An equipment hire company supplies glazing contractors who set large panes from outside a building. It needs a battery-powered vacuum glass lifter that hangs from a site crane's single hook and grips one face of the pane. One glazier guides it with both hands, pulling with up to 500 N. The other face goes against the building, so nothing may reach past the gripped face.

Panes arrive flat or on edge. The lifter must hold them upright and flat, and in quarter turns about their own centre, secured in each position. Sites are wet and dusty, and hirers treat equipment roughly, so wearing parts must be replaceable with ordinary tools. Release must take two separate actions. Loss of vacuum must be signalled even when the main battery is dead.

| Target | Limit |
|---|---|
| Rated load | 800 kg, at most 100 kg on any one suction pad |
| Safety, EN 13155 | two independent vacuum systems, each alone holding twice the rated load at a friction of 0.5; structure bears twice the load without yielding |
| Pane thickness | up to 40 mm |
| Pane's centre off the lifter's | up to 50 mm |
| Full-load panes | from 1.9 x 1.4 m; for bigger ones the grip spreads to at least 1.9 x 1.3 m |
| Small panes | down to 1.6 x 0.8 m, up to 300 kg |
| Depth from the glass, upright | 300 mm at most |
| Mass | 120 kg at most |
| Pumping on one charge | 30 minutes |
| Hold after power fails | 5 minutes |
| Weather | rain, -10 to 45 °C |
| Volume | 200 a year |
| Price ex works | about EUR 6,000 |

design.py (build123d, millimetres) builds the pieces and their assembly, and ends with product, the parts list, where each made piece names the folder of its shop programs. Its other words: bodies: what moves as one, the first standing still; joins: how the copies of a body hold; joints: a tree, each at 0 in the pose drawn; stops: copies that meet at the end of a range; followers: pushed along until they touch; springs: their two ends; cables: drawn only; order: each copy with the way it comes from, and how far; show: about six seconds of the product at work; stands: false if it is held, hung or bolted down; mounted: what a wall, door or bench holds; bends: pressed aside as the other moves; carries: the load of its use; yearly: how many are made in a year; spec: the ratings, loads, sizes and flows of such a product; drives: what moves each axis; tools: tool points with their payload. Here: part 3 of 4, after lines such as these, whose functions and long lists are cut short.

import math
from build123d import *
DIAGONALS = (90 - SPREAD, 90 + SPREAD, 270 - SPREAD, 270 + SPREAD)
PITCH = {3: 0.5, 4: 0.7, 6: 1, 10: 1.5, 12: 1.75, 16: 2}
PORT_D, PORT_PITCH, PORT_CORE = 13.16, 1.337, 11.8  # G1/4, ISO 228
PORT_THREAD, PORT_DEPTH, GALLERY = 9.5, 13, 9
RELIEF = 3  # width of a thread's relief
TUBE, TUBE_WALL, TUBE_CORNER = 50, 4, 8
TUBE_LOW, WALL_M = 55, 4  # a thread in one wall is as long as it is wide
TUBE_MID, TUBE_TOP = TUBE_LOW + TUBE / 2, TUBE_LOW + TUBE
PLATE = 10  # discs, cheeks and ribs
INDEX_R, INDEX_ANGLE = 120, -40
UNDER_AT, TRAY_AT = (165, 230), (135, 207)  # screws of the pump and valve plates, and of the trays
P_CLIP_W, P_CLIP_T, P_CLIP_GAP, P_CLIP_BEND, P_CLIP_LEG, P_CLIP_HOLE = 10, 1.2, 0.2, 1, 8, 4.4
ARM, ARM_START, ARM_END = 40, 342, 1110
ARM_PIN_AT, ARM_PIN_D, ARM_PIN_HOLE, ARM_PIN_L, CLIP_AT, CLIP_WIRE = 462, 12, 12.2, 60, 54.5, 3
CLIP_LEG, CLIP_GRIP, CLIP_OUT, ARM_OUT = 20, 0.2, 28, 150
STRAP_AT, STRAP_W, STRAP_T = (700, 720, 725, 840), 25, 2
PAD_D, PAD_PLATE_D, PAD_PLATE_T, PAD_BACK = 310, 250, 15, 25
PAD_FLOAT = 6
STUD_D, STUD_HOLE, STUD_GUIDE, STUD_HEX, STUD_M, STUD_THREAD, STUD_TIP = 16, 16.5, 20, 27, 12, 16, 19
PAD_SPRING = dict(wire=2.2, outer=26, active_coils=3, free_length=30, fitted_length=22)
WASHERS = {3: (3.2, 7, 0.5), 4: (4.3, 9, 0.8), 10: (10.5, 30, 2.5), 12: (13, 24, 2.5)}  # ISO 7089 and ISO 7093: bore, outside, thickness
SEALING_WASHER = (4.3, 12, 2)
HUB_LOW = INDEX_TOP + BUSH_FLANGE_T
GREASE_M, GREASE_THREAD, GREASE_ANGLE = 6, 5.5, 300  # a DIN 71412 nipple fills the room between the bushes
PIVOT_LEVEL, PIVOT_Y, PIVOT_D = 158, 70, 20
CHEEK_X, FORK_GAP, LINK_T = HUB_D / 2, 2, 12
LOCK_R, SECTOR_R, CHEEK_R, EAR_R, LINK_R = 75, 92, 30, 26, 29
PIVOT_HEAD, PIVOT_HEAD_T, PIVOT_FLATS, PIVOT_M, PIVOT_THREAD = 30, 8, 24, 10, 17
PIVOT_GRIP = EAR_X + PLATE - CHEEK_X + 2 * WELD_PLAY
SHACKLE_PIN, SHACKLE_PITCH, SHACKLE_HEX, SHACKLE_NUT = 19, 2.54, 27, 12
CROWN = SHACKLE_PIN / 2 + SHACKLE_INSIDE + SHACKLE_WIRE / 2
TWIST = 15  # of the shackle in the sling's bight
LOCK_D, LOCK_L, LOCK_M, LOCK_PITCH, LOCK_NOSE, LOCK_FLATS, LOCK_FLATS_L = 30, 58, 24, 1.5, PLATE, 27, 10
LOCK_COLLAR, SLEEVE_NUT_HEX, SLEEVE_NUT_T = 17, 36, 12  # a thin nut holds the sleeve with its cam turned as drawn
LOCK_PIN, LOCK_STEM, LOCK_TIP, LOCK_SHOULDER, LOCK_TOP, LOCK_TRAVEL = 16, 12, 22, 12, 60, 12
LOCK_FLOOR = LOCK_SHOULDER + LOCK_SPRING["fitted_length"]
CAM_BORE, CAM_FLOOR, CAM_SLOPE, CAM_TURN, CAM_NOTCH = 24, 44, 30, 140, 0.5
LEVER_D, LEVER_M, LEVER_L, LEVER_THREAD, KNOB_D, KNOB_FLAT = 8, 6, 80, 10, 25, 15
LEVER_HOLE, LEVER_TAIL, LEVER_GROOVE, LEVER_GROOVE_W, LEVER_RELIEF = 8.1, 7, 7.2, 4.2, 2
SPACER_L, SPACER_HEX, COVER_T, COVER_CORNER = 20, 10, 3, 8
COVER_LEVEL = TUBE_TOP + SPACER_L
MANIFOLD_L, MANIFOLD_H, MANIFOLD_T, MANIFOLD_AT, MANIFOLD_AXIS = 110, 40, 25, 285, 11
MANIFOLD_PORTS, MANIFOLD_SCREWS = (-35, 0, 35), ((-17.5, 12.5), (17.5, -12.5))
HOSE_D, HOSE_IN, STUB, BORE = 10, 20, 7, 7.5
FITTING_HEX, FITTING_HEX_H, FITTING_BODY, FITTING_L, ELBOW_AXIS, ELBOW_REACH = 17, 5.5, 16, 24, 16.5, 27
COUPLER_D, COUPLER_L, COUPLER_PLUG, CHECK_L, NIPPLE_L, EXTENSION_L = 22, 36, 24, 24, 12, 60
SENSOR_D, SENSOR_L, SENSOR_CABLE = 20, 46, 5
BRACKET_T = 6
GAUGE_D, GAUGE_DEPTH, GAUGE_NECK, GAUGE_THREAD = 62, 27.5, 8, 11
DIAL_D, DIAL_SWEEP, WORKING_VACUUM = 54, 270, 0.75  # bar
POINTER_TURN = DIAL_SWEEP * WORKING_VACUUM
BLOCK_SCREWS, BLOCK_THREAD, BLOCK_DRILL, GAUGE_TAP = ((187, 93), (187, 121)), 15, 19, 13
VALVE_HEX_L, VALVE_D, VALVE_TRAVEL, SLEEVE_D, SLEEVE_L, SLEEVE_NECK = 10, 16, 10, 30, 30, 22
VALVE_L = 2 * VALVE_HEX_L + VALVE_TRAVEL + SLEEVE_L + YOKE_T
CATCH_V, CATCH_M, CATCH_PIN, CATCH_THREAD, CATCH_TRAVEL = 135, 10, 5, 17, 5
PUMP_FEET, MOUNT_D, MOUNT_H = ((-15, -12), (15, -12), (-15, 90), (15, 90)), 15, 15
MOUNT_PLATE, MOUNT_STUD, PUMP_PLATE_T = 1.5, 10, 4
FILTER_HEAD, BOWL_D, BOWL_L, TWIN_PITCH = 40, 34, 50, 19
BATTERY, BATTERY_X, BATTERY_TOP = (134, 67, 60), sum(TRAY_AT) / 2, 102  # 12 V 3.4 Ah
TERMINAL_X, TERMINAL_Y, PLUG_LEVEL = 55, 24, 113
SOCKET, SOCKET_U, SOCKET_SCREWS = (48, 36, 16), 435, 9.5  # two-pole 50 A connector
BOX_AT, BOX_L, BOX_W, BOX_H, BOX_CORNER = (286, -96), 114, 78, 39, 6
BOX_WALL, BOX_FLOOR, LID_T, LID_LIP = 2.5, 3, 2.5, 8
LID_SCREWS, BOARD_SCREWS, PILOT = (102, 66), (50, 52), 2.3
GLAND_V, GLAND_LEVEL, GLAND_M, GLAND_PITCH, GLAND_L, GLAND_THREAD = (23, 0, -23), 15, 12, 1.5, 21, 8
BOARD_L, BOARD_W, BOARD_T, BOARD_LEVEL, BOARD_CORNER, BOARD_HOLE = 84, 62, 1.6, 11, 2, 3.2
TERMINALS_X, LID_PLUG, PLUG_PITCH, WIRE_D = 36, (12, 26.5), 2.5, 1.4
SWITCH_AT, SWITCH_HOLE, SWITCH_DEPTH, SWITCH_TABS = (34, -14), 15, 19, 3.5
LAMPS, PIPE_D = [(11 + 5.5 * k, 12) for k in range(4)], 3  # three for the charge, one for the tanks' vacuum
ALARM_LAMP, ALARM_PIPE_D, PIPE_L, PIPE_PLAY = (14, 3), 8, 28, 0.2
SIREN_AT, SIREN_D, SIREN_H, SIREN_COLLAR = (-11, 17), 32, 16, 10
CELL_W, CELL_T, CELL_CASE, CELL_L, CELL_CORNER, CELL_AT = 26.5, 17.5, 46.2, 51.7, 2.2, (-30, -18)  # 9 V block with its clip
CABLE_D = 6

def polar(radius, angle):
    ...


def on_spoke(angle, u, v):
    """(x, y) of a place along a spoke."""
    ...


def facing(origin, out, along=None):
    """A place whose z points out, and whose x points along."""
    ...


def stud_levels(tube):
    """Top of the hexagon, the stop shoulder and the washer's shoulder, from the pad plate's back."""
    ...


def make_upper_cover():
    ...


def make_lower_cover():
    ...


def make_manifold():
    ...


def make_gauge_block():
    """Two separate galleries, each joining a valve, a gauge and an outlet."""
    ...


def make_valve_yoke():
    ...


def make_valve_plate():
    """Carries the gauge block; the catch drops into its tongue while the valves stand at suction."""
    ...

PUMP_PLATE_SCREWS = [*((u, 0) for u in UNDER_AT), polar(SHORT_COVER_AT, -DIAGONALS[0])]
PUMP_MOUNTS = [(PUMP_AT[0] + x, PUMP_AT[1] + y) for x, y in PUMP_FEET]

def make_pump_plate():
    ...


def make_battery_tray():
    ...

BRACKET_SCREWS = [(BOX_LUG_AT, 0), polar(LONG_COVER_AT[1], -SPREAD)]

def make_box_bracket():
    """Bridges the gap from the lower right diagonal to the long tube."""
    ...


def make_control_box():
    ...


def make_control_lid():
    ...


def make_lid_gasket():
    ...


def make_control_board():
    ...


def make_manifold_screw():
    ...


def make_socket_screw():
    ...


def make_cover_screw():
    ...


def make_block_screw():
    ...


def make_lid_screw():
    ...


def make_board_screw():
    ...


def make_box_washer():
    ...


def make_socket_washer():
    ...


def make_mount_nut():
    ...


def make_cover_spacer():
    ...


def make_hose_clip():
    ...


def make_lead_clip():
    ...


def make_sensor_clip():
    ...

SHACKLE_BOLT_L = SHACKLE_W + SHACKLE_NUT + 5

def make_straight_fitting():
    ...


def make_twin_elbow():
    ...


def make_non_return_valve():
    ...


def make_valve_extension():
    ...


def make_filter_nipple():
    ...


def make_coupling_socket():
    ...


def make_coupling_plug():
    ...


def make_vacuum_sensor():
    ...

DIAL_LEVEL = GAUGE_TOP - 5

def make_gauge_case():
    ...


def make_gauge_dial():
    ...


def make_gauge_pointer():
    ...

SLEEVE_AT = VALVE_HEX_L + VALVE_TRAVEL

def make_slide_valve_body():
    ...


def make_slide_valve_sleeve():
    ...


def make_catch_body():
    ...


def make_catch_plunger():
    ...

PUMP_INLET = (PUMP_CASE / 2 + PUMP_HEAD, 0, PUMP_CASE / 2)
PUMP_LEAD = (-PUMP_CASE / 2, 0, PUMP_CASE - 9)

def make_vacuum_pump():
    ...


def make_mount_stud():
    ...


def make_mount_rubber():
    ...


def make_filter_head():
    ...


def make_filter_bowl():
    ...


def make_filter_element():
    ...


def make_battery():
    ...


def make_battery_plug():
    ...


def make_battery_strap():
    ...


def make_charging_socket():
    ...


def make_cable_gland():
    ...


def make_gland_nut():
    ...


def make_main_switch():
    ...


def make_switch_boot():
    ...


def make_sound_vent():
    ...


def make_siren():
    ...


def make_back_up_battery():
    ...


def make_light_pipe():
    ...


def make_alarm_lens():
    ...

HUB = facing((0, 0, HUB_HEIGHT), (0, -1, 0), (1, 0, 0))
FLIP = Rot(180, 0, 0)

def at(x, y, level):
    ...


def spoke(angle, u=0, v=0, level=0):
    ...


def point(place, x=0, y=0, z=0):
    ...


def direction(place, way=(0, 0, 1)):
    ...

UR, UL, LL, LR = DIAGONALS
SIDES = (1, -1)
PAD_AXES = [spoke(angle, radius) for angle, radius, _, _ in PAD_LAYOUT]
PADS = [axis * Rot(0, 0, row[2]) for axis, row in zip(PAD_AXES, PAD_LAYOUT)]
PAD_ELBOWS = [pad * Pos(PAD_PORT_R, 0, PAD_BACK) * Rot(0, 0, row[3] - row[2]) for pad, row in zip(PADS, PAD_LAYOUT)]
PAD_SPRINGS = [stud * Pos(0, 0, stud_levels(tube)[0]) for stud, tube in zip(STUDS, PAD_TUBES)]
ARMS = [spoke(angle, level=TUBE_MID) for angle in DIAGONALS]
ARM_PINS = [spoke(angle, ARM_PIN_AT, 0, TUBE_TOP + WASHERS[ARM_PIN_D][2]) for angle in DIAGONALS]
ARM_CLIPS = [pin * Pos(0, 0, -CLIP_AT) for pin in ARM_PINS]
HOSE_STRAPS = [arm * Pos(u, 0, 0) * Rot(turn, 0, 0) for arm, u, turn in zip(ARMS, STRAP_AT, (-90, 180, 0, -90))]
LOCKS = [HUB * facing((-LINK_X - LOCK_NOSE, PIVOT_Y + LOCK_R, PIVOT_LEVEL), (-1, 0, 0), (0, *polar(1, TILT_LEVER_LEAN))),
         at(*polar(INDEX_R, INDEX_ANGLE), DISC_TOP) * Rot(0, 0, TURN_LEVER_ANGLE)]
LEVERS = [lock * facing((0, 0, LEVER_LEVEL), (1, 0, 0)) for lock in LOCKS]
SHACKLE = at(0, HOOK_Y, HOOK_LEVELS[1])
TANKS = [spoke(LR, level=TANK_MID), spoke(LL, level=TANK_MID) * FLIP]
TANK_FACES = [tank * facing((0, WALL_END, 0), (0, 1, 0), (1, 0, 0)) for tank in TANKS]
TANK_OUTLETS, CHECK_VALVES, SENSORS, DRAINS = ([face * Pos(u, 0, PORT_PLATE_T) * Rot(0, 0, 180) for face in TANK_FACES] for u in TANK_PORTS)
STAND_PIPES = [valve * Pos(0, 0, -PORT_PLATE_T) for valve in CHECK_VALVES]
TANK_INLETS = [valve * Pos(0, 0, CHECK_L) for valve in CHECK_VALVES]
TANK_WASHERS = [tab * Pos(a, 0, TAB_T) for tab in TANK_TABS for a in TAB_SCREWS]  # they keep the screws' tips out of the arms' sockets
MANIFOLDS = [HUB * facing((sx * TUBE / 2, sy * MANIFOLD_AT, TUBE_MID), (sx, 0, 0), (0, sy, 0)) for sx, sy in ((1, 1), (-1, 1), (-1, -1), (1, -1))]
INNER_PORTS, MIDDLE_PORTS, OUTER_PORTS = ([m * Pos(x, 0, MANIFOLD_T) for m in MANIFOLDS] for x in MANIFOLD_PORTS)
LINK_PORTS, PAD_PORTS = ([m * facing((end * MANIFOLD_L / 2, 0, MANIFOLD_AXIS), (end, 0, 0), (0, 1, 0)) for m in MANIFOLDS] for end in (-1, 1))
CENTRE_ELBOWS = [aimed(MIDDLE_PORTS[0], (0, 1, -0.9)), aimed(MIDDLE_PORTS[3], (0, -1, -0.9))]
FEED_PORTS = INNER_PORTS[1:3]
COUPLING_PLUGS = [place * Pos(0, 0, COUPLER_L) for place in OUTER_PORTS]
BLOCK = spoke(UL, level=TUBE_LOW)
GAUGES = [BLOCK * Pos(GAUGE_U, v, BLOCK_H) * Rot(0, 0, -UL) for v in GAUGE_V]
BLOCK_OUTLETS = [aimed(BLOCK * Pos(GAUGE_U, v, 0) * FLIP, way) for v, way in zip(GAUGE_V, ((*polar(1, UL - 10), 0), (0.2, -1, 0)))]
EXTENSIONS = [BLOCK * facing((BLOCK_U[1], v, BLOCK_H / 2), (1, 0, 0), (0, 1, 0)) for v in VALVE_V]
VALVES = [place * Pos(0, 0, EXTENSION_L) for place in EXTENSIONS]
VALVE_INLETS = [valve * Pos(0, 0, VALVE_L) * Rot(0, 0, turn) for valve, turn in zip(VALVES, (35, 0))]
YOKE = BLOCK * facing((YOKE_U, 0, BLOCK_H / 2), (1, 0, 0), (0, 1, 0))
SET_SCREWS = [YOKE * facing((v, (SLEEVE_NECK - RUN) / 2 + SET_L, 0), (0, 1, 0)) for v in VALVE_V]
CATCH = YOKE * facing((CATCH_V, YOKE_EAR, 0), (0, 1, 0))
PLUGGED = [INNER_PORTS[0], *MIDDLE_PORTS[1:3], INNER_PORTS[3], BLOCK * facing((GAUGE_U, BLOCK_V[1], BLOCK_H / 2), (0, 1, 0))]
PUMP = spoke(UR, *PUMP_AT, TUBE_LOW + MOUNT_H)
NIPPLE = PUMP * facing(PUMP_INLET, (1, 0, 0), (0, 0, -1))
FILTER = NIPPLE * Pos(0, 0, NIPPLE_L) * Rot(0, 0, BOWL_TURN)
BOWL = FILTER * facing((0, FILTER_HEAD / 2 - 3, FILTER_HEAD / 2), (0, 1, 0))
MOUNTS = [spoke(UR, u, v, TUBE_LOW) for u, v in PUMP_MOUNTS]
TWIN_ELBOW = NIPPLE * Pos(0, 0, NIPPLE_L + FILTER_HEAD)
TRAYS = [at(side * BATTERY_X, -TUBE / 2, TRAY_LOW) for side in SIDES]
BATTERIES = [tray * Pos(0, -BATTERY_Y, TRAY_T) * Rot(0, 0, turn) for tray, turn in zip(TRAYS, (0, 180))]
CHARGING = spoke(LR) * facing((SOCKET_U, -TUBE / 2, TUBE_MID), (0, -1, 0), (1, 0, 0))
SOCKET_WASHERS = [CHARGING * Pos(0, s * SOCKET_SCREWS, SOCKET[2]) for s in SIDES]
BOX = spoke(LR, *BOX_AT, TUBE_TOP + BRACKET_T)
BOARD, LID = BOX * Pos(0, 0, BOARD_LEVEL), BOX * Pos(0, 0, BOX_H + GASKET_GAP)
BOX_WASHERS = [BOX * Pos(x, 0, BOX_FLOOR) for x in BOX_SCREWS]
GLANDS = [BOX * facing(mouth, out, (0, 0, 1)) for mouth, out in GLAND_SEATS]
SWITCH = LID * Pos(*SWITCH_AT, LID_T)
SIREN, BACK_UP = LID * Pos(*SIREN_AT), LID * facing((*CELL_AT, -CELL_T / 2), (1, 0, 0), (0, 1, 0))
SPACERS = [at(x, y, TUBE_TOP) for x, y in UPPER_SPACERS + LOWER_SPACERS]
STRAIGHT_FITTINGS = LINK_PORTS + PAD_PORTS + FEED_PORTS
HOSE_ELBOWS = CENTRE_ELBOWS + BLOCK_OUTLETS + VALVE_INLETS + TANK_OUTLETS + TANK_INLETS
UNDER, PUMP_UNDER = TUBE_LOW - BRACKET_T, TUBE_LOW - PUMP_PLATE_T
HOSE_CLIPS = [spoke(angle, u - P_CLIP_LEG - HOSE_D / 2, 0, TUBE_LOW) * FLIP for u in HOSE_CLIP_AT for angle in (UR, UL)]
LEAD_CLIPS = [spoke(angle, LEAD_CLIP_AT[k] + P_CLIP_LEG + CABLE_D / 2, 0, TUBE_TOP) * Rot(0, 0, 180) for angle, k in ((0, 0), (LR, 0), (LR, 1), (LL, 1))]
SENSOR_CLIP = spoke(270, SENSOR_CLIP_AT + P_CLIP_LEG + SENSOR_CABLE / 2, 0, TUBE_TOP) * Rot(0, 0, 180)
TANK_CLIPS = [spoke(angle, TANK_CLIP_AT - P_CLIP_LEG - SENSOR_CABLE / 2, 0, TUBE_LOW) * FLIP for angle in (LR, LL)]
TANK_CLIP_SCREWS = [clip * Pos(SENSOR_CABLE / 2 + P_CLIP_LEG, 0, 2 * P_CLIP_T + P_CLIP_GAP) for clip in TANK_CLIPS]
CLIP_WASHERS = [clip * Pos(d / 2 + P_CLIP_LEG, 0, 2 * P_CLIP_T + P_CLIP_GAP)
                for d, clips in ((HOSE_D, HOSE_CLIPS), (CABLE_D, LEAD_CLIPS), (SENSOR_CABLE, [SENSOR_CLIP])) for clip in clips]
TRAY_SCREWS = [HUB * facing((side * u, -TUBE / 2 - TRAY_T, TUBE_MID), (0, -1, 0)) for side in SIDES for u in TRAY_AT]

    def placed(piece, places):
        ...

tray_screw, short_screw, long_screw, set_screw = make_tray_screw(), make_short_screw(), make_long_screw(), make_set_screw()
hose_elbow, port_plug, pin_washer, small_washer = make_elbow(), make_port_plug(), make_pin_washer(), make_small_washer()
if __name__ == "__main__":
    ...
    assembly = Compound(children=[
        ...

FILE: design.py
        *placed(long_screw, [place * Pos(0, 0, WASHERS[WALL_M][2]) for place in TANK_WASHERS]),  # Tank screw, thread lock
        *placed(make_non_return_valve(), CHECK_VALVES),  # Non-return valve
        *placed(port_plug, DRAINS),  # Drain plug
        *placed(make_manifold(), MANIFOLDS),  # Manifold
        *placed(make_manifold_screw(), [m * Pos(x, y, MANIFOLD_T) for m in MANIFOLDS for x, y in MANIFOLD_SCREWS]),  # Manifold screw, thread lock
        *placed(make_straight_fitting(), STRAIGHT_FITTINGS),  # Hose fitting
        *placed(hose_elbow, HOSE_ELBOWS),  # Hose elbow
        *placed(port_plug, PLUGGED),  # Port plug
        *placed(make_coupling_socket(), OUTER_PORTS),  # Coupling socket
        *placed(make_coupling_plug(), COUPLING_PLUGS),  # Coupling plug
        *placed(make_vacuum_sensor(), SENSORS),  # Vacuum sensor
        spoke(UL, level=UNDER) * make_valve_plate(),  # Valve plate-1
        *placed(long_screw, [spoke(UL, u, 0, UNDER) * FLIP for u in UNDER_AT]),  # Valve plate screw, thread lock
        BLOCK * make_gauge_block(),  # Gauge block-1
        *placed(make_block_screw(), [spoke(UL, u, v, UNDER) * FLIP for u, v in BLOCK_SCREWS]),  # Block screw, thread lock
        *placed(make_gauge_case(), GAUGES),  # Gauge case
        *placed(make_gauge_dial(), GAUGES),  # Gauge dial
        *placed(make_gauge_pointer(), [gauge * Rot(0, 0, 90 - DIAL_SWEEP / 2 + POINTER_TURN) for gauge in GAUGES]),  # Gauge pointer
        *placed(make_valve_extension(), EXTENSIONS),  # Valve extension
        *placed(make_slide_valve_body(), VALVES),  # Slide valve body
        *placed(make_slide_valve_sleeve(), VALVES),  # Slide valve sleeve
        YOKE * make_valve_yoke(),  # Valve yoke-1
        *placed(set_screw, SET_SCREWS),  # Yoke set screw, thread lock
        CATCH * make_catch_body(),  # Catch body-1
        CATCH * make_catch_plunger(),  # Catch plunger-1
        spoke(UR, level=PUMP_UNDER) * make_pump_plate(),  # Pump plate-1
        *placed(short_screw, [spoke(UR, u, v, PUMP_UNDER) * FLIP for u, v in PUMP_PLATE_SCREWS]),  # Pump plate screw, thread lock
        *placed(make_mount_rubber(), MOUNTS),  # Mount rubber
        *placed(make_mount_stud(), [mount * end for mount in MOUNTS for end in (Pos(0, 0, 0), Pos(0, 0, MOUNT_H) * FLIP)]),  # Mount stud
        *placed(make_mount_nut(), [spoke(UR, u, v, PUMP_UNDER) * FLIP for u, v in PUMP_MOUNTS]),  # Mount nut
        PUMP * make_vacuum_pump(),  # Vacuum pump-1
        NIPPLE * make_filter_nipple(),  # Filter nipple-1
        FILTER * make_filter_head(),  # Filter head-1
        BOWL * make_filter_bowl(),  # Filter bowl-1
        BOWL * make_filter_element(),  # Filter element-1
        TWIN_ELBOW * make_twin_elbow(),  # Twin elbow-1
        *placed(make_battery_tray(), TRAYS),  # Battery tray
        *placed(tray_screw, TRAY_SCREWS),  # Tray screw, thread lock
        *placed(make_battery(), BATTERIES),  # Battery
        *placed(make_battery_strap(), BATTERIES),  # Battery strap
        *placed(make_battery_plug(), BATTERIES),  # Battery plug
        CHARGING * make_charging_socket(),  # Charging socket-1
        *placed(make_socket_washer(), SOCKET_WASHERS),  # Socket washer
        *placed(make_socket_screw(), [place * Pos(0, 0, WASHERS[3][2]) for place in SOCKET_WASHERS]),  # Socket screw, nylon patch
        spoke(LR, level=TUBE_TOP) * make_box_bracket(),  # Box bracket-1
        *placed(long_screw, [spoke(LR, u, v, TUBE_TOP + BRACKET_T) for u, v in BRACKET_SCREWS]),  # Bracket screw, thread lock
        BOX * make_control_box(),  # Control box-1
        *placed(make_box_washer(), BOX_WASHERS),  # Box washer
        *placed(long_screw, [place * Pos(0, 0, SEALING_WASHER[2]) for place in BOX_WASHERS]),  # Box screw, thread lock
        *placed(make_cable_gland(), GLANDS),  # Cable gland
        *placed(make_gland_nut(), [gland * Pos(0, 0, -BOX_WALL) for gland in GLANDS]),  # Gland nut
        BOARD * make_control_board(),  # Control board-1
        *placed(make_board_screw(), [BOARD * Pos(0, 0, BOARD_T) * place for place in GridLocations(*BOARD_SCREWS, 2, 2)]),  # Board screw
        BOX * Pos(0, 0, BOX_H) * make_lid_gasket(),  # Lid gasket-1
        SIREN * make_sound_vent(),  # Sound vent-1
        SIREN * make_siren(),  # Siren-1
        BACK_UP * make_back_up_battery(),  # Back-up battery-1
        LID * make_control_lid(),  # Control lid-1
        *placed(make_lid_screw(), [LID * Pos(0, 0, LID_T) * place for place in GridLocations(*LID_SCREWS, 2, 2)]),  # Lid screw
        SWITCH * make_main_switch(),  # Main switch-1
        SWITCH * make_switch_boot(),  # Switch boot-1
        *placed(make_light_pipe(), [LID * Pos(x, y, LID_T) for x, y in LAMPS]),  # Light pipe
        LID * Pos(*ALARM_LAMP, LID_T) * make_alarm_lens(),  # Alarm lens-1
        *placed(make_hose_clip(), HOSE_CLIPS),  # Hose clip
        *placed(make_lead_clip(), LEAD_CLIPS),  # Lead clip
        *placed(make_sensor_clip(), [SENSOR_CLIP, *TANK_CLIPS]),  # Sensor clip
        *placed(tray_screw, TANK_CLIP_SCREWS),  # Short clip screw, thread lock
        *placed(small_washer, CLIP_WASHERS),  # Clip washer
        *placed(short_screw, [place * Pos(0, 0, WASHERS[WALL_M][2]) for place in CLIP_WASHERS]),  # Clip screw, thread lock
        *placed(make_cover_spacer(), SPACERS),  # Cover spacer
        at(0, 0, COVER_LEVEL) * make_upper_cover(),  # Upper cover-1
        at(0, 0, COVER_LEVEL) * make_lower_cover(),  # Lower cover-1
        *placed(make_cover_screw(), [spacer * Pos(0, 0, SPACER_L + COVER_T) for spacer in SPACERS]),  # Cover screw, thread lock
    ])


# The product
def copies(name, *numbers):
    return [f"{name}-{n}" for n in numbers]


def first(name, count):
    return copies(name, *range(1, count + 1))


def made(name, material, finish, *threads, **more):
    entry = {"folder": name.lower().replace(" ", "_"), "material": material, "finish": finish, **more}
    return name, {**entry, "threads": list(threads)} if threads else entry


def unit(name, sold_as, material, finish, grams, *threads, **more):
    entry = {"bought": sold_as, "material": material, "finish": finish, "grams": grams, **more}
    return name, {**entry, "threads": list(threads)} if threads else entry


def standard(sold_as, *names, finish="zinc steel"):
    return [(name, {"bought": sold_as, "finish": finish}) for name in names]


def thread(male, d, pitch, start, way, length):
    return {"male": male, "d": d, "pitch": pitch, "from": list(start), "to": [a + length * b for a, b in zip(start, way)]}


def stub(start=(0, 0, 0), way=(0, 0, -1), length=STUB):
    return thread(True, PORT_D, PORT_PITCH, start, way, length)


def tapped(start, way=(0, 0, -1), length=PORT_THREAD):
    return thread(False, PORT_D, PORT_PITCH, start, way, length)


def male(m, shoulder, length, relief=RELIEF, pitch=None):
    """A thread that runs along z from its relief to the tip."""
    way = math.copysign(1, length)
    return thread(True, m, pitch or PITCH[m], (0, 0, shoulder + way * relief), (0, 0, way), abs(length) - relief)


def lock_seat(x, y, length):
    return thread(False, LOCK_M, LOCK_PITCH, (x, y, 0), Z, length)


Z, NEG_Z = (0, 0, 1), (0, 0, -1)
S355, S235, CRMO, ALUMINIUM, ZINC, YELLOW = "structural steel S355", "mild steel S235", "alloy steel 42CrMo4", "aluminium 6061-T6", "zinc steel", "#e8a814 paint"
GREY, CREAM, NICKEL = "#96989a paint", "#e2ddd0 plastic", "nickel"
SHACKLE_UNIT, VALVE_UNIT = "bow shackle 3.25 t with safety bolt and lock nut", "hand slide valve 3/2, G1/4, for vacuum"
GAUGE_UNIT, FILTER_UNIT = "vacuum gauge 63, -1 to 0 bar, red and green zones, stainless case, G1/4 at the back", "vacuum filter and water trap G1/4 with clear bowl, 40 micron"
CATCH_UNIT, MOUNT_UNIT = "index plunger M10x1, pin 5, travel 5, no rest position", "anti-vibration mount 15 x 15, two M4 studs of 10, chloroprene"
ELBOW_UNIT, COUPLING_UNIT = "push-in elbow G1/4, 10 mm tube, swivelling, 10 bar", "self-sealing quick coupling G1/4, plug for 10 mm tube"

PIECES = dict([
    *(made(name, S355, ZINC) for name in (
        "Lift tube", "Lifting lug", "Fork link", "Hub", "Cheek", "Tilt sector", "Ear", "Stop rib", "Handle rib",
        "Centre boss", "Upper diagonal", "Lower diagonal", "Wedge", "Long tube", "Short tube", "Index disc", "Arm")),
    made("Lock link", S355, ZINC, lock_seat(0, LOCK_R, LINK_T)),
    made("Carrier disc", S355, ZINC, lock_seat(*polar(INDEX_R, INDEX_ANGLE), PLATE)),
    *(made(name, S235, ZINC) for name in ("Handle post", "Handle bar", "Valve plate", "Pump plate", "Box bracket")),
    made("Battery tray", "steel DC01", ZINC),
    *(made(name, S235, YELLOW) for name in ("Tank wall", "Tank lid", "Tank port plate", "Tank tab")),
    *(made(name, "aluminium 5052-H32", GREY) for name in ("Upper cover", "Lower cover")),
    *(made(name, ALUMINIUM, "aluminium") for name in ("Manifold", "Gauge block", "Valve yoke")),
    made("Hub bush", "phosphor bronze", "bronze"),
    made("Spindle", CRMO, ZINC),
    made("Spindle cap", "steel C45", ZINC),
    made("Tilt pin", CRMO, ZINC, male(PIVOT_M, PIVOT_GRIP, PIVOT_THREAD)),
    made("Lock sleeve", "steel C45", ZINC, male(LOCK_M, LOCK_COLLAR, -LOCK_COLLAR - LOCK_NOSE, pitch=LOCK_PITCH)),
    made("Lock pin", CRMO, ZINC),
    made("Lock lever", CRMO, ZINC, male(LEVER_M, LEVER_L, LEVER_THREAD, LEVER_RELIEF)),
    *(made(name, "stainless steel 304", "stainless steel") for name in ("Lock spring", "Pad spring")),
    made("Pad plate", ALUMINIUM, "aluminium", thread(False, STUD_M, PITCH[STUD_M], (0, 0, PAD_BACK), NEG_Z, PAD_PLATE_T)),
    made("Suction pad seal", "rubber EPDM", "black rubber"),
    *(made(name, "steel C45", ZINC, male(STUD_M, 0, -STUD_THREAD), male(STUD_M, stud_levels(tube)[2], STUD_TIP))
      for name, tube in (("Arm pad stud", ARM), ("Frame pad stud", TUBE))),
    *(made(name, "PA12", CREAM) for name in ("Control box", "Control lid")),
    made("Lid gasket", "foam", "black foam"),  # closed-cell EPDM
    made("Control board", "FR4", "green"),
    made("Wear strip", "stainless steel 304", "stainless steel"),
    made("Stand pipe", S235, ZINC),
    *standard("ISO7380 M4x10", "Tank screw, thread lock", "Valve plate screw, thread lock", "Bracket screw, thread lock", "Box screw, thread lock"),
    *standard("ISO7380 M4x8", "Pump plate screw, thread lock", "Clip screw, thread lock"), *standard("ISO7380 M4x6", "Tray screw, thread lock", "Short clip screw, thread lock"),
    *standard("ISO7380 M6x16", "Block screw, thread lock"), *standard("ISO7380 M6x12", "Cover screw, thread lock"),
    *standard("ISO4762 M16x40", "Spindle screw, thread lock"), *standard("ISO4762 M4x30", "Manifold screw, thread lock"),
    *standard("ISO4762 M3x20", "Socket screw, nylon patch"),  # liquid thread lock would crack the socket's polycarbonate
    *standard("ISO4026 M4x6", "Yoke set screw, thread lock", "Lever screw, thread lock"), *standard("TAPPING 2.9x13", "Lid screw"), *standard("TAPPING 2.9x9.5", "Board screw"),
    *standard("ISO7089 M12", "Stud washer", "Arm pin washer"), *standard("ISO7089 M4", "Clip washer", "Tank washer"), *standard("ISO7089 M3", "Socket washer"),
    *standard("ISO7040 M12", "Stud nut"), *standard("ISO7040 M10", "Tilt nut"), *standard("ISO10511 M4", "Mount nut"), *standard("ISO4035 M24x1.5", "Sleeve nut"),
    unit("Box washer", "sealing washer M4, 12 across, steel with bonded EPDM", "zinc steel", ZINC, 1),
    unit("Grease nipple", "grease nipple M6, DIN 71412 A, straight", "zinc steel", ZINC, 3.1, male(GREASE_M, 0, -GREASE_THREAD, 0)),
    *(unit(name, f"nylon P-clip {d} mm, 10 wide, M4, black", "pa6", "black plastic", 0.8, flexible=True)
      for name, d in (("Hose clip", HOSE_D), ("Lead clip", CABLE_D), ("Sensor clip", SENSOR_CABLE))),
    unit("Tilt washer", "large washer ISO7093 M10, 30 x 2.5", "zinc steel", ZINC, 12),
    *standard("ISO2338 6x16", "Cap dowel"), *standard("ORING 61x3", "Cap seal", finish="black rubber"), *standard("ORING 64x4", "Foot seal", finish="black rubber"),
    unit("Sling", "endless webbing sling 2 t, 0.5 m", "fabric, polyester webbing", "#dcb96a fabric", 200),
    unit("Shackle bow", SHACKLE_UNIT, "forged steel", ZINC, 480),

    unit("Shackle bolt", SHACKLE_UNIT, "forged steel", ZINC, 220, thread(True, SHACKLE_PIN, SHACKLE_PITCH, (0, 0, -SHACKLE_BOLT_L), Z, SHACKLE_NUT + 8)),
    unit("Shackle nut", "lock nut 3/4 UNC for the shackle bolt", "steel", ZINC, 35, thread(False, SHACKLE_PIN, SHACKLE_PITCH, (0, 0, 0), Z, SHACKLE_NUT)),
    unit("Tilt bush", "flanged composite bush 20 x 23 x 11.5, flange 30", "mild steel strip with sintered bronze and PTFE lining", "tin-plated steel", 12),
    unit("Lever knob", "ball knob DIN 319 C25, M6, black", "phenolic plastic", "polished black plastic", 11, thread(False, LEVER_M, PITCH[LEVER_M], (0, 0, 0), Z, LEVER_THREAD + 1)),
    unit("Handle grip", "handle grip for 21.3 mm tube, 105 long", "rubber", "black rubber", 45),
    unit("Arm pin", "clevis pin ISO2341 B 12 x 60, 3.2 mm cross hole, zinc-plated", "free-cutting steel", ZINC, 62),
    unit("Arm clip", "R-clip 3 mm, for 12 mm pin, zinc-plated", "spring steel", ZINC, 7, flexible=True),
    unit("Hose strap", "hook-and-loop strap 25 x 250", "fabric, nylon webbing", "black fabric", 6),
    unit("Battery strap", "hook-and-loop strap 25 x 500", "fabric, nylon webbing", "black fabric", 12),
    unit("Pad screen", "filter screen disc 20 mm, 100 micron", "stainless steel 304", "stainless steel", 2),
    *(unit(name, ELBOW_UNIT, "brass", NICKEL, 24, stub()) for name in ("Pad elbow", "Hose elbow")),
    unit("Twin elbow", "push-in double banjo elbow G1/4, 10 mm tube, swivelling", "brass", NICKEL, 45, stub()),
    unit("Hose fitting", "push-in pneumatic fitting G1/4, 10 mm tube, straight, 10 bar", "brass", NICKEL, 29, stub()),
    *(unit(name, "blanking plug G1/4 with O-ring, hexagon socket 6", "brass", NICKEL, 12, stub()) for name in ("Port plug", "Drain plug")),
    unit("Non-return valve", "non-return valve G1/4 with 40 micron strainer, flow from the male to the female end, opens at 20 mbar", "brass", NICKEL, 35, stub(), tapped((0, 0, CHECK_L))),
    unit("Valve extension", "pipe extension G1/4 male-female, 60 long", "brass", NICKEL, 70, stub(), tapped((0, 0, EXTENSION_L))),
    unit("Filter nipple", "adjustable double nipple G1/4 with lock nut and O-ring", "brass", NICKEL, 25, stub(), stub((0, 0, NIPPLE_L), Z)),
    unit("Coupling socket", COUPLING_UNIT, "brass", NICKEL, 70, stub()),
    unit("Coupling plug", COUPLING_UNIT, "brass", NICKEL, 25),
    unit("Vacuum sensor", "vacuum transmitter -1 to 0 bar, 5 V, 0.5 to 4.5 V out, G1/4, with three-core cable", "stainless steel 304", "stainless steel", 55, stub()),
    unit("Gauge case", GAUGE_UNIT, "stainless steel 304", "stainless steel", 109, stub(length=GAUGE_THREAD)),
    unit("Gauge dial", GAUGE_UNIT, "aluminium", "white paint", 4),
    unit("Gauge pointer", GAUGE_UNIT, "aluminium", "black paint", 0.4),
    unit("Slide valve body", VALVE_UNIT, "brass", NICKEL, 90, stub(), tapped((0, 0, VALVE_L))),
    unit("Slide valve sleeve", VALVE_UNIT, "aluminium", "#8c1424 paint", 40),
    unit("Catch body", CATCH_UNIT, "zinc steel", ZINC, 10, thread(True, CATCH_M, 1, (0, 0, -1), NEG_Z, CATCH_THREAD - 1)),
    unit("Catch plunger", CATCH_UNIT, "steel pin, blackened, with a pa6 knob", "black", 10),
    unit("Vacuum pump", "diaphragm vacuum pump 12 V DC 48 W, 30 l/min, -0.85 bar, with suppressor and two-core lead", "aluminium", "#2c2e32 paint", 1100,
         tapped(PUMP_INLET, (-1, 0, 0)), *(thread(False, 4, PITCH[4], (x, y, 0), Z, 11) for x, y in PUMP_FEET)),
    unit("Mount stud", MOUNT_UNIT, "zinc steel", ZINC, 3, male(4, MOUNT_H, MOUNT_STUD, 0)),
    unit("Mount rubber", MOUNT_UNIT, "rubber CR", "black rubber", 2.5),
    unit("Filter head", FILTER_UNIT, "PA6-GF30", "black plastic", 60, tapped((0, 0, 0), Z), tapped((0, 0, FILTER_HEAD))),
    unit("Filter bowl", FILTER_UNIT, "PA6", "clear", 20),
    unit("Filter element", FILTER_UNIT, "HDPE", "white plastic", 5),
    unit("Battery", "sealed lead-acid battery 12 V 3.4 Ah, 4.8 mm tab terminals", "ABS", "dark grey plastic", 1350),
    unit("Battery plug", "two-pole battery plug for 4.8 mm tabs, keyed, with 10 A blade fuse and two-core lead", "PA6", "black plastic", 20),
    unit("Charging socket", "two-pole battery connector 50 A, keyed", "PC", "#a01824 plastic", 35),
    unit("Cable gland", "sealed gland M12 x 1.5 for 3.5 to 7 mm cable, IP68", "pa6", "light grey", 4, male(GLAND_M, 0, -GLAND_THREAD, 0, GLAND_PITCH)),
    unit("Gland nut", "gland lock nut M12 x 1.5", "pa6", "light grey", 1, thread(False, GLAND_M, GLAND_PITCH, (0, 0, 0), NEG_Z, 5)),
    unit("Main switch", "round rocker switch, hole 15, on-off, 3 A 250 V", "pa6", "black plastic", 3),
    unit("Switch boot", "clear silicone boot for a round rocker switch, hole 15", "silicone", "clear", 0.6),
    unit("Sound vent", "self-adhesive acoustic vent 16 mm, water-repellent", "fabric, polyester mesh", "black fabric", 0.1),
    unit("Light pipe", "light pipe 3 x 28 with a flat head", "PC", "clear", 0.3),
    unit("Alarm lens", "light pipe 8 x 28 with a domed head", "PC", "clear", 2),
    unit("Siren", "piezo sounder with driver, 6 to 16 V, 30 mA, 100 dB at 1 m, 32 x 16, with two leads", "ABS", "black plastic", 10),
    unit("Back-up battery", "9 V lithium block, 1.2 Ah, not rechargeable, with snap clip and two leads", "steel case with cells", "printed grey", 37),
    unit("Cover spacer", "hexagon coupling nut M6 x 20, plain steel", "mild steel", ZINC, 10, thread(False, 6, PITCH[6], (0, 0, 0), Z, SPACER_L)),  # plated with the frame
])

CORNERS = ("upper right", "upper left", "lower left", "lower right")
DIAGONAL_COPIES = first("Upper diagonal", 2) + first("Lower diagonal", 2)
PAD_HOSTS = first("Arm", 4) + DIAGONAL_COPIES + first("Long tube", 2)
PAD_HOST_BODIES = [f"{corner} arm" for corner in CORNERS] + ["frame"] * 6
STUD_COPIES = first("Arm pad stud", 4) + first("Frame pad stud", 6)
FRAME_TUBES = DIAGONAL_COPIES + first("Long tube", 2) + first("Short tube", 2)
CARRIER_RIBS, CARRIER_LUGS = ["Stop rib-1", "Handle rib-1"], ["Cheek-1", "Tilt sector-1", "Ear-1", "Ear-2"]
CARRIER_PLATES = CARRIER_LUGS + CARRIER_RIBS
ARM_STRIPS = [copies("Wear strip", *range(4 * k + 1, 4 * k + 5)) for k in range(4)]
SPACER_HOSTS = ["Upper diagonal-1", "Upper diagonal-2", "Lower diagonal-2", "Long tube-1", "Short tube-1", "Lower diagonal-1", "Lower diagonal-1", "Long tube-2"]
LOCK_NAMES, LOCK_HOSTS = ("tilt lock", "rotation lock"), ("lift bar", "carrier")
TOWARD, AWAY, RIGHT, LEFT, HIGH, LOW = [0, -1, 0], [0, 1, 0], [1, 0, 0], [-1, 0, 0], [0, 0, 1], [0, 0, -1]
OUTWARD = [direction(arm, (1, 0, 0)) for arm in ARMS]

BODIES = {
    "sling": ["Sling-1"],
    "shackle": ["Shackle bow-1", "Shackle bolt-1", "Shackle nut-1"],
    "lift bar": ["Lift tube-1", "Lifting lug-1", "Fork link-1", "Lock link-1", *first("Tilt bush", 2), "Sleeve nut-1", "Lock sleeve-1", "Lock spring-1"],
    "carrier": ["Carrier disc-1", "Hub-1", *CARRIER_PLATES, "Handle post-1", "Handle bar-1", "Grease nipple-1", "Sleeve nut-2", "Lock sleeve-2", "Lock spring-2",
                *(c for name in ("Hub bush", "Handle grip", "Tilt pin", "Tilt washer", "Tilt nut") for c in first(name, 2))],
    **{name: [f"{piece}-{k + 1}" for piece in ("Lock pin", "Lock lever", "Lever screw, thread lock", "Lever knob")] for k, name in enumerate(LOCK_NAMES)},
    "frame": [*FRAME_TUBES, *(c for name, count in {
        "Wedge": 2, "Centre boss": 1, "Index disc": 1, "Spindle": 1, "Cap dowel": 1, "Spindle cap": 1, "Spindle screw, thread lock": 1, "Cap seal": 1, "Foot seal": 1,
        "Tank wall": 2, "Tank lid": 4, "Tank port plate": 2, "Tank tab": 4, "Stand pipe": 2, "Tank washer": 8, "Tank screw, thread lock": 8, "Non-return valve": 2, "Drain plug": 2,
        "Manifold": 4, "Manifold screw, thread lock": 8, "Hose fitting": 10, "Hose elbow": 10, "Port plug": 5, "Coupling socket": 4, "Coupling plug": 4, "Vacuum sensor": 2,
        "Valve plate": 1, "Valve plate screw, thread lock": 2, "Gauge block": 1, "Block screw, thread lock": 2, "Gauge case": 2, "Gauge dial": 2,
        "Valve extension": 2, "Slide valve body": 2, "Pump plate": 1, "Pump plate screw, thread lock": 3, "Mount nut": 4, "Mount rubber": 4, "Mount stud": 8,
        "Vacuum pump": 1, "Filter nipple": 1, "Filter head": 1, "Filter bowl": 1, "Filter element": 1, "Twin elbow": 1,
        "Battery tray": 2, "Tray screw, thread lock": 4, "Battery": 2, "Battery strap": 2, "Battery plug": 2, "Charging socket": 1, "Socket washer": 2, "Socket screw, nylon patch": 2,
        "Control box": 1, "Box bracket": 1, "Bracket screw, thread lock": 2, "Box washer": 2, "Box screw, thread lock": 2, "Cable gland": 6, "Gland nut": 6,
        "Control board": 1, "Board screw": 4, "Lid gasket": 1, "Control lid": 1, "Lid screw": 4, "Main switch": 1, "Switch boot": 1, "Sound vent": 1, "Light pipe": 4,
        "Alarm lens": 1, "Siren": 1, "Back-up battery": 1,
        "Hose clip": 4, "Lead clip": 4, "Sensor clip": 3, "Clip washer": 9, "Clip screw, thread lock": 9, "Short clip screw, thread lock": 2,
        "Cover spacer": 8, "Upper cover": 1, "Lower cover": 1, "Cover screw, thread lock": 8, "Arm pin washer": 4}.items() for c in first(name, count))],
    "valve sleeves": [*first("Slide valve sleeve", 2), "Valve yoke-1", *first("Yoke set screw, thread lock", 2), "Catch body-1"],
    "valve catch": ["Catch plunger-1"],
    **{f"pointer {k}": [f"Gauge pointer-{k}"] for k in (1, 2)},
}
for k, corner in enumerate(CORNERS, 1):
    BODIES |= {f"{corner} arm": [f"Arm-{k}", f"Hose strap-{k}", *ARM_STRIPS[k - 1]], f"{corner} pin": [f"Arm pin-{k}"], f"{corner} clip": [f"Arm clip-{k}"]}
for k, stud in enumerate(STUD_COPIES, 1):
    BODIES[f"pad {k}"] = [stud, *(f"{name}-{k}" for name in ("Pad plate", "Suction pad seal", "Pad screen", "Pad elbow", "Pad spring", "Stud washer", "Stud nut"))]

JOINS = [
    *(["Lift tube-1", c, "weld"] for c in ("Lifting lug-1", "Fork link-1", "Lock link-1")),  # all welds are MAG
    *(["Carrier disc-1", c, "weld"] for c in ("Hub-1", *CARRIER_PLATES)),
    ["Hub-1", "Stop rib-1", "weld"], ["Hub-1", "Handle rib-1", "weld"], ["Handle rib-1", "Handle post-1", "weld"], ["Handle post-1", "Handle bar-1", "weld"],
    *(["Centre boss-1", c, "weld"] for c in (*DIAGONAL_COPIES, *first("Short tube", 2))),
    *([f"Wedge-{k // 2 + 1}", c, "weld"] for k, c in enumerate(DIAGONAL_COPIES)), *([f"Wedge-{k}", f"Long tube-{k}", "weld"] for k in (1, 2)),
    *(["Index disc-1", c, "weld"] for c in FRAME_TUBES), *([f"Cover spacer-{k}", host, "weld"] for k, host in enumerate(SPACER_HOSTS, 1)),
    *(row for k in (1, 2) for row in (
        [f"Tank wall-{k}", f"Tank port plate-{k}", "weld"], [f"Stand pipe-{k}", f"Tank port plate-{k}", "weld"],
        *([f"{side}-{k}", f"Tank lid-{n}", "weld"] for side in ("Tank wall", "Tank port plate") for n in (2 * k - 1, 2 * k)),
        *([f"Tank wall-{k}", f"Tank tab-{n}", "weld"] for n in (2 * k - 1, 2 * k)),
        [f"Hub bush-{k}", "Hub-1", "press"], [f"Handle grip-{k}", "Handle bar-1", "press"],
        [f"Battery strap-{k}", f"Battery-{k}", "tie"], [f"Battery strap-{k}", f"Battery tray-{k}", "tie"], [f"Battery plug-{k}", f"Battery-{k}", "press"])),
    ["Tilt bush-1", "Fork link-1", "press"], ["Tilt bush-2", "Lock link-1", "press"],
    ["Spindle-1", "Centre boss-1", "press"], ["Cap dowel-1", "Spindle-1", "press"],
    *([c, f"Arm-{k}", "glue"] for k, strips in enumerate(ARM_STRIPS, 1) for c in strips),  # toughened acrylic on primer; the load presses them on
    *([f"Hose strap-{k}", f"Arm-{k}", "tie"] for k in range(1, 5)),  # hose and battery straps close by hook and loop
    *(row for k in range(1, len(PADS) + 1) for row in (
        [f"Suction pad seal-{k}", f"Pad plate-{k}", "overmould"], [f"Pad screen-{k}", f"Suction pad seal-{k}", "press"])),
    ["Main switch-1", "Control lid-1", "snap"], ["Switch boot-1", "Main switch-1", "press"], ["Sound vent-1", "Control lid-1", "glue"],
    ["Back-up battery-1", "Control lid-1", "snap"],
    *([c, "Control lid-1", "glue"] for c in (*first("Light pipe", 4), "Alarm lens-1", "Siren-1")),  # bedded in clear sealant
]

JOINTS = [
    # The bight gives this much; beyond it the sling twists and the crane's hook swivels
    {"name": "suspension", "type": "hinge", "on": "sling", "moves": "shackle", "at": point(SHACKLE, 0, CROWN), "axis": HIGH, "range": [-TWIST, TWIST], "slack": True},
    {"name": "swing", "type": "hinge", "on": "shackle", "moves": "lift bar", "at": point(SHACKLE), "axis": RIGHT, "range": [-30, 30], "slack": True},
    {"name": "tilt", "type": "hinge", "on": "lift bar", "moves": "carrier", "at": point(HUB, 0, PIVOT_Y, PIVOT_LEVEL), "axis": LEFT, "range": [0, 90],
     "after": {"tilt lock.turn": -CAM_TURN}, "holds_by": ["Lock pin-1", "Tilt sector-1"]},
    {"name": "rotation", "type": "hinge", "on": "carrier", "moves": "frame", "at": point(HUB, 0, 0, HUB_LOW), "axis": TOWARD,
     "after": {"rotation lock.turn": CAM_TURN}, "holds_by": ["Lock pin-2", "Index disc-1"]},
    *({"name": name, "type": "turn-slide", "on": host, "moves": name, "at": point(lock), "axis": direction(lock),
       "range": {"turn": turn, "slide": [0, LOCK_TRAVEL]}, "holds_by": [f"Lock lever-{k}", f"Lock sleeve-{k}"]}
      for k, (name, host, lock, turn) in enumerate(zip(LOCK_NAMES, LOCK_HOSTS, LOCKS, ([-CAM_TURN, 0], [0, CAM_TURN])), 1)),
    {"name": "release", "type": "slide", "on": "frame", "moves": "valve sleeves", "at": point(VALVES[0], 0, 0, SLEEVE_AT), "axis": direction(VALVES[0], NEG_Z),
     "range": [0, VALVE_TRAVEL], "after": {"catch": CATCH_TRAVEL}, "holds_by": ["Catch plunger-1", "Valve plate-1"]},
    # The plunger's own spring holds it in
    {"name": "catch", "type": "slide", "on": "valve sleeves", "moves": "valve catch", "at": point(CATCH), "axis": direction(CATCH), "range": [0, CATCH_TRAVEL],
     "holds_by": ["Catch plunger-1", "Catch body-1"]},
    # The gauge's own tube and movement set its pointer
    *({"name": f"gauge {k}", "type": "hinge", "on": "frame", "moves": f"pointer {k}", "at": point(gauge, 0, 0, DIAL_LEVEL), "axis": TOWARD,
       "range": [-POINTER_TURN, DIAL_SWEEP - POINTER_TURN], "holds_by": "load"} for k, gauge in enumerate(GAUGES, 1)),
    *(joint for k, corner in enumerate(CORNERS) for joint in (
        {"name": f"{corner} clip", "type": "slide", "on": f"{corner} pin", "moves": f"{corner} clip", "at": point(ARM_CLIPS[k]), "axis": direction(ARM_CLIPS[k], (-1, 0, 0)),
         "range": [0, CLIP_OUT], "comes_out": True, "holds_by": [f"Arm clip-{k + 1}", f"Arm pin-{k + 1}"]},
        {"name": f"{corner} pin", "type": "slide", "on": "frame", "moves": f"{corner} pin", "at": point(ARM_PINS[k]), "axis": TOWARD,
         "range": [0, ARM_PIN_L + 5], "comes_out": True, "after": {f"{corner} clip": CLIP_OUT}},
        # An arm plugs in, and is pinned at one place. Its pad is set, over 260, by the hole that the stud is put in.
        {"name": f"{corner} arm", "type": "slide", "on": "frame", "moves": f"{corner} arm", "at": point(ARMS[k], ARM_PIN_AT), "axis": OUTWARD[k],
         "range": [0, ARM_OUT], "comes_out": True, "after": {f"{corner} clip": CLIP_OUT, f"{corner} pin": ARM_PIN_L + 5},
         "holds_by": [f"Arm pin-{k + 1}", f"Arm-{k + 1}"]})),
    # A pad also swivels on its stud, as far as its hose lets it
    *({"name": f"pad {k} float", "type": "slide", "on": host, "moves": f"pad {k}", "at": point(axis, 0, 0, TUBE_MID), "axis": TOWARD, "range": [0, PAD_FLOAT]}
      for k, (host, axis) in enumerate(zip(PAD_HOST_BODIES, PAD_AXES), 1)),
]

STOPS = [
    {"joint": "tilt", "at": 0, "between": ["Stop rib-1", "Lift tube-1"]}, {"joint": "tilt", "at": 90, "between": ["Carrier disc-1", "Fork link-1"]},
    *({"joint": "release", "at": end, "between": ["Slide valve sleeve-1", "Slide valve body-1"]} for end in (0, VALVE_TRAVEL)),
    *(stop for k, (stud, host) in enumerate(zip(STUD_COPIES, PAD_HOSTS), 1) for stop in (
        {"joint": f"pad {k} float", "at": 0, "between": [f"Stud washer-{k}", host]}, {"joint": f"pad {k} float", "at": PAD_FLOAT, "between": [stud, host]})),
]

SPRINGS = [
    *({"copy": f"Lock spring-{k}", "from": [name, point(lock, 0, 0, LOCK_SHOULDER)], "to": [host, point(lock, 0, 0, LOCK_FLOOR)]}
      for k, (name, host, lock) in enumerate(zip(LOCK_NAMES, LOCK_HOSTS, LOCKS), 1)),
    *({"copy": f"Pad spring-{k}", "from": [f"pad {k}", point(seat)], "to": [host, point(seat, 0, 0, PAD_SPRING["fitted_length"])]}
      for k, (host, seat) in enumerate(zip(PAD_HOST_BODIES, PAD_SPRINGS), 1)),
]


# Hoses and cables: from a mouth, through places (x, y, level), to a mouth
def mouth(place, depth, body="frame"):
    return body, place, depth


def straight(place):
    return mouth(place * Pos(0, 0, FITTING_L), HOSE_IN - 1)


def angled(place, body="frame", level=ELBOW_AXIS):
    return mouth(place * facing((ELBOW_REACH, 0, level), (1, 0, 0)), HOSE_IN - 1, body)


def pad_end(k):
    return angled(PAD_ELBOWS[k], f"pad {k + 1}")


def gland_end(k):
    """The cable runs on through the gland to its terminal block."""
    return mouth(GLANDS[k] * Pos(0, 0, GLAND_L), GLAND_L + BOX_L / 2 - TERMINALS_X)


def run(d, finish, start, between, end):
    """A place of four entries names its body first."""
    stations = [(start[0], point(start[1])), *((p[0] if len(p) == 4 else "frame", point(HUB, *p[-3:])) for p in between), (end[0], point(end[1]))]
    chords = [Vector(b[1]) - Vector(a[1]) for a, b in zip(stations, stations[1:])]
    middles = [(a.normalized() * b.length + b.normalized() * a.length).normalized() for a, b in zip(chords, chords[1:])]
    ways = [direction(start[1]), *([round(c, 4) for c in way] for way in middles), direction(end[1], NEG_Z)]
    through = [[body, spot, way] for (body, spot), way in zip(stations, ways)]
    if start[2]:
        through.insert(0, [start[0], point(start[1], 0, 0, -start[2]), ways[0]])
    if end[2]:
        through.append([end[0], point(end[1], 0, 0, -end[2]), ways[-1]])
    return {"d": d, "finish": finish, "through": through}


def clipped(clip, d, way=1):
    """Two places, where a hose or lead enters its clip and leaves it."""
    return [tuple(point(HUB.inverse() * clip, 0, way * y, d / 2 + P_CLIP_T)) for y in (-P_CLIP_W / 2, P_CLIP_W / 2)]


def by_arm(k, u, v, level):
    return (f"{CORNERS[k]} arm", *on_spoke(DIAGONALS[k], u, v), level)


def arm_hose(k, before, after):
    strap = HOSE_STRAPS[k] * Pos(0, (ARM + HOSE_D + 1) / 2)
    inside = [(f"{CORNERS[k]} arm", *point(HUB.inverse() * strap, u)) for u in (-STRAP_W, 0, STRAP_W)]
    plug = mouth(COUPLING_PLUGS[k] * Pos(0, 0, COUPLER_PLUG), HOSE_IN - 1)
    return run(HOSE_D, CIRCUITS[k], plug, [*((*on_spoke(DIAGONALS[k], u, v), level) for u, v, level in before), *inside, *(by_arm(k, *p) for p in after)], pad_end(k))


# Vacuum. Pump, filter, twin elbow; then for each circuit: non-return valve, stand pipe, tank, slide valve, gauge block, two manifolds, five pads.
# The transmitters read the tanks, so the pump rests while the pads are vented; the gauges read the pads. Water stays in the tanks until they are drained.
# The dark circuit (right tank) serves the upper left and lower right diagonals and the lower centre pad; the pale one the rest.
DARK, PALE = "#1c2a44 plastic", "#c9cdd2 plastic"
CIRCUITS = (PALE, DARK, PALE, DARK)
HOSES = [  # those of the arms reach the outermost hole, with the pad turned so that its port lies inboard
    arm_hose(0, [(400, 50, 78), (500, 42, 66), (590, 12, 52)], [(790, -8, 48), (940, -30, 44)]),
    arm_hose(1, [(400, -52, 80), (540, -40, 80)], [(830, -42, 60), (940, -48, 46)]),
    arm_hose(2, [(383, 62, 95), (420, 94, 109), (436, 121, 105), (461, 140, 88), (525, 102, 69), (548, 67, 81)], [(831, 40, 60)]),
    arm_hose(3, [(394, -59, 78), (520, -120, 66), (650, -110, 56), (756, -40, 45)], [(892, 11, 50)]),
    *(run(HOSE_D, CIRCUITS[k], straight(PAD_PORTS[k]), [(sx * 90, sy * 426, 64)], pad_end(k + 4)) for k, (sx, sy) in enumerate(((1, 1), (-1, 1), (-1, -1), (1, -1)))),
    *(run(HOSE_D, CIRCUITS[k], angled(place), [(70, sy * 370, 43), (74, sy * 430, 41)], pad_end(pad)) for k, place, sy, pad in ((0, CENTRE_ELBOWS[0], 1, 8), (3, CENTRE_ELBOWS[1], -1, 9))),
    run(HOSE_D, DARK, straight(LINK_PORTS[1]), [(-36, 120, 36), (0, 0, 38), (36, -120, 42)], straight(LINK_PORTS[3])),
    run(HOSE_D, PALE, straight(LINK_PORTS[2]), [(-36, -120, 42), (0, 0, 26), (36, 120, 36)], straight(LINK_PORTS[0])),
    run(HOSE_D, DARK, angled(BLOCK_OUTLETS[0]), [(-172, 200, 41), (-139, 240, 46)], straight(FEED_PORTS[0])),
    run(HOSE_D, PALE, angled(BLOCK_OUTLETS[1]), [(-213, -18, 21), (-186, -110, 34), (-169, -190, 39), (-140, -238, 44)], straight(FEED_PORTS[1])),
    run(HOSE_D, PALE, angled(TANK_OUTLETS[1]), [(-295, -43, 84), (-335, 29, 82), (-349, 130, 77), (-326, 193, 73)], angled(VALVE_INLETS[1])),
    run(HOSE_D, PALE, angled(TANK_OUTLETS[0]),
        [(270, -55, 70), (255, -5, 44), (195, 30, 38), (110, 36, 44), *clipped(HOSE_CLIPS[0], HOSE_D, -1), *clipped(HOSE_CLIPS[1], HOSE_D, -1),
         (-120, 36, 30), (-230, 62, 20), (-310, 110, 50), (-322, 180, 92)], angled(VALVE_INLETS[0])),
    run(HOSE_D, PALE, angled(TWIN_ELBOW), [(287, 159, 23), (283, 89, 35), (283, 11, 79), (318, -55, 82)], angled(TANK_INLETS[0])),
    run(HOSE_D, PALE, angled(TWIN_ELBOW, level=ELBOW_AXIS + TWIN_PITCH),
        [(287, 183, 25), (236, 116, 33), (129, 72, 45), *clipped(HOSE_CLIPS[2], HOSE_D, -1), *clipped(HOSE_CLIPS[3], HOSE_D, -1),
         (-135, 47, 46), (-249, -7, 46), (-315, -75, 65)], angled(TANK_INLETS[1])),
]

# Electrics. 12 V rail: two fused 12 V 3.4 Ah batteries in parallel, on J1 and J3, 4 A running and 10 A at the pump's start; 1.5 mm2 leads.
# The charging socket reaches that rail through J4 and fuse F2. Pump: fuse F1, transistor Q1 and diode D3, J2, two-core lead.
# Warning rail, 150 mA: from the batteries through a fuse of its own, F3, or else from the 9 V back-up battery; then the main switch.
# It feeds siren and alarm lamp, which are on unless the controller holds them off, and the 5 V regulator U1. Switch, back-up and siren share plug J7.
# Vacuum transmitters: 5 V through a resettable fuse each, signal and return on J5 and J6, three-core leads.
# There is no stop button: switching off stops the pump and leaves the pads holding.
def sensor_lead(k, between):
    """From a transmitter, round under its tank to the clip below the diagonal, and on to a gland."""
    angle, side = ((LR, 1), (LL, -1))[k]
    under = [(*on_spoke(angle, u, side * v), level) for u, v, level in ((372, 240, 66), (391, 224, 40), (391, 157, 39), (372, 31, 40), (371, 24, 42))]
    return run(SENSOR_CABLE, LEAD, mouth(SENSORS[k] * Pos(0, 0, SENSOR_L), 0), [*under, *clipped(TANK_CLIPS[k], SENSOR_CABLE, side), *between], gland_end(4 + k))


def lid_leads(pin, starts, between):
    """Two wires to neighbouring pins of the board's plug, with slack to lift the lid."""
    return [run(WIRE_D, colour, mouth(start, 0), [point(HUB.inverse() * BOX, x, y, level + 1 - 2 * k) for x, y, level in between],
                mouth(BOARD * Pos(LID_PLUG[0] + (pin + k - 3.5) * PLUG_PITCH, LID_PLUG[1], BOARD_T + 6), 6))
            for k, (colour, start) in enumerate(zip(("red", "black"), starts))]


LEAD = "#8d9096 rubber"
BATTERY_LEADS = [mouth(b * facing((TERMINAL_X - 8, -s * 18, BATTERY[2] + PLUG_LEVEL - BATTERY_TOP), (-1, 0, 0)), 0) for b, s in zip(BATTERIES, SIDES)]
CABLES = [
    run(CABLE_D, "black rubber", BATTERY_LEADS[0], [(175, -100, 113), *clipped(LEAD_CLIPS[2], CABLE_D), (51, -184, 120)], gland_end(0)),
    run(CABLE_D, "black rubber", mouth(PUMP * facing(PUMP_LEAD, (-1, 0, 0)), 0),
        [*clipped(LEAD_CLIPS[0], CABLE_D), (150, -72, 112), *clipped(LEAD_CLIPS[1], CABLE_D), (42, -172, 116)], gland_end(1)),
    run(CABLE_D, "black rubber", BATTERY_LEADS[1], [(-175, -100, 113), *clipped(LEAD_CLIPS[3], CABLE_D, -1), (-50, -192, 114), (-16, -206, 117)], gland_end(2)),
    run(CABLE_D, LEAD, mouth(CHARGING * facing((-SOCKET[0] / 2, 0, SOCKET[2] / 2), (-1, 0, 0)), 0), [(184, -352, 85), (172, -351, 98), (162, -356, 110), (149, -356, 120)], gland_end(3)),
    sensor_lead(0, [(*on_spoke(LR, u, v), level) for u, v, level in ((370, -25, 53), (378, -44, 96), (390, -52, 117), (392, -79, 129))]),
    sensor_lead(1, [(-180, -323, 53), (-156, -331, 86), (-135, -334, 109), (-70, -343, 116), *clipped(SENSOR_CLIP, SENSOR_CABLE, -1), (57, -403, 112), (87, -408, 119)]),
    *lid_leads(1, [SIREN * facing((SIREN_D / 2, 0, 3 - SIREN_H + s), (1, 0, 0)) for s in SIDES], [(22, 18, 26), (29, 25, 27), (22, 32, 29), (11, 32, 29)]),
    *lid_leads(3, [BACK_UP * facing((13, s * 1.2, CELL_L - 2.5), (1, 0, 0)) for s in SIDES], [(24, 4, 32), (33, 11, 33), (29, 21, 36), (16, 25, 34)]),
    *lid_leads(5, [SWITCH * facing((0, s * SWITCH_TABS, -SWITCH_DEPTH), (1, 0, 0)) for s in SIDES], [(45, -6, 28), (40, 12, 30), (32, 25, 32), (22, 26.5, 30)]),
]


# Order of assembly
def put(names, way=None, travel=60, **more):
    names = [names] if isinstance(names, str) else list(names)
    return {"put": names, **({"from": way, "travel": travel} if way else {}), **more}


def each(name, places, numbers=None, travel=30, way=Z):
    """One step a copy, each along its own axis."""
    return [put(f"{name}-{n}", direction(places[n - 1], way), travel) for n in numbers or range(1, len(places) + 1)]


def group(name, *steps):
    return {"group": name, "steps": list(steps)}


def manifold_group(k):
    n = k + 1
    steps = [put(f"Manifold-{n}"), *each("Hose fitting", STRAIGHT_FITTINGS, [n, n + 4] + {2: [9], 3: [10]}.get(n, [])), *each("Port plug", PLUGGED, [n])]
    return [group(f"manifold {n}", *steps, put([f"Coupling socket-{n}", f"Coupling plug-{n}"], direction(OUTER_PORTS[k]), 30)),
            put(f"@manifold {n}", TOWARD, 80), put(copies("Manifold screw, thread lock", 2 * n - 1, 2 * n), direction(MANIFOLDS[k]), 35)]


def tank_group(k):
    n, tank, screws = k + 1, TANKS[k], range(4 * k + 1, 4 * k + 5)
    return [group(f"port plate {n}", put(f"Tank port plate-{n}"), *each("Stand pipe", STAND_PIPES, [n], way=NEG_Z)),
            group(f"tank {n}", put(f"Tank wall-{n}"), put(f"@port plate {n}", direction(TANK_FACES[k]), 80),
                  put(f"Tank lid-{2 * n - 1}", direction(tank), 30), put(f"Tank lid-{2 * n}", direction(tank, NEG_Z), 30),
                  put(copies("Tank tab", 2 * n - 1, 2 * n), direction(tank, (0, -1, 0)), 30),
                  *each("Drain plug", DRAINS, [n]), *each("Hose elbow", HOSE_ELBOWS, [6 + n]), *each("Non-return valve", CHECK_VALVES, [n]),
                  *each("Hose elbow", HOSE_ELBOWS, [8 + n]), *each("Vacuum sensor", SENSORS, [n])),
            put(f"@tank {n}", TOWARD, 100), put(copies("Tank washer", *screws), TOWARD, 20), put(copies("Tank screw, thread lock", *screws), TOWARD, 20)]


def lock_group(k):
    """The lever goes in last: with the joint set between two holes, the pin rests on the plate and stands up out of the cam."""
    n, lock = k + 1, LOCKS[k]
    return [group(LOCK_NAMES[k], put(f"Lock sleeve-{n}"), put(f"Sleeve nut-{n}", direction(lock, NEG_Z), 30),
                  put(f"Lock spring-{n}", direction(lock, NEG_Z), 60), put(f"Lock pin-{n}", direction(lock, NEG_Z), 80)),
            put(f"@{LOCK_NAMES[k]}", direction(lock), 40),
            *each("Lock lever", LEVERS, [n], 25), *each("Lever screw, thread lock", LOCKS, [n], 15), *each("Lever knob", LEVERS, [n], 15)]


def pad_group(k):
    n = k + 1
    return [group(f"pad {n}", put(f"Pad plate-{n}"), put(f"Suction pad seal-{n}", AWAY, 40), put(f"Pad screen-{n}", AWAY, 20),
                  put([STUD_COPIES[k], f"Pad elbow-{n}"], TOWARD, 20), put(f"Pad spring-{n}", TOWARD, 100)),
            put(f"@pad {n}", AWAY, 120), put(f"Stud washer-{n}", TOWARD, 30), put(f"Stud nut-{n}", TOWARD, 30)]


SPOKES = [*zip(DIAGONAL_COPIES, DIAGONALS), *((f"{name}-{n}", angle + 180 * (n - 1)) for name, angle in (("Wedge", 90), ("Long tube", 90), ("Short tube", 0)) for n in (1, 2))]
ORDER = [
    put("Centre boss-1"), *(put(c, direction(spoke(angle), (1, 0, 0)), 60) for c, angle in SPOKES), put("Index disc-1", TOWARD, 30),
    put(first("Cover spacer", 8), TOWARD, 20),
    put("Spindle-1", AWAY, 180), put("Cap dowel-1", TOWARD, 20),
    *(step for k in range(4) for step in manifold_group(k)),
    *each("Hose elbow", HOSE_ELBOWS, [1, 2], 12), put("Charging socket-1", direction(CHARGING), 30),
    put(first("Socket washer", 2), direction(CHARGING), 10), put(first("Socket screw, nylon patch", 2), direction(CHARGING), 25),
    group("valves", put("Gauge block-1"), *each("Port plug", PLUGGED, [5]),
          *(step for n in (1, 2) for step in (*each("Valve extension", EXTENSIONS, [n]), put([f"Slide valve body-{n}", f"Slide valve sleeve-{n}"], OUTWARD[1], 20))),
          put("Valve yoke-1", OUTWARD[1], 40), put(first("Yoke set screw, thread lock", 2), TOWARD, 15), put(["Catch body-1", "Catch plunger-1"], TOWARD, 30),
          *(put([f"Gauge {part}-{n}" for part in ("case", "dial", "pointer")], TOWARD, 20) for n in (1, 2)),
          *each("Hose elbow", HOSE_ELBOWS, [5, 6]), put("Valve plate-1", AWAY, 20), put(first("Block screw, thread lock", 2), AWAY, 20), *each("Hose elbow", HOSE_ELBOWS, [3, 4])),
    put("@valves", AWAY, 90), put(first("Valve plate screw, thread lock", 2), AWAY, 20),
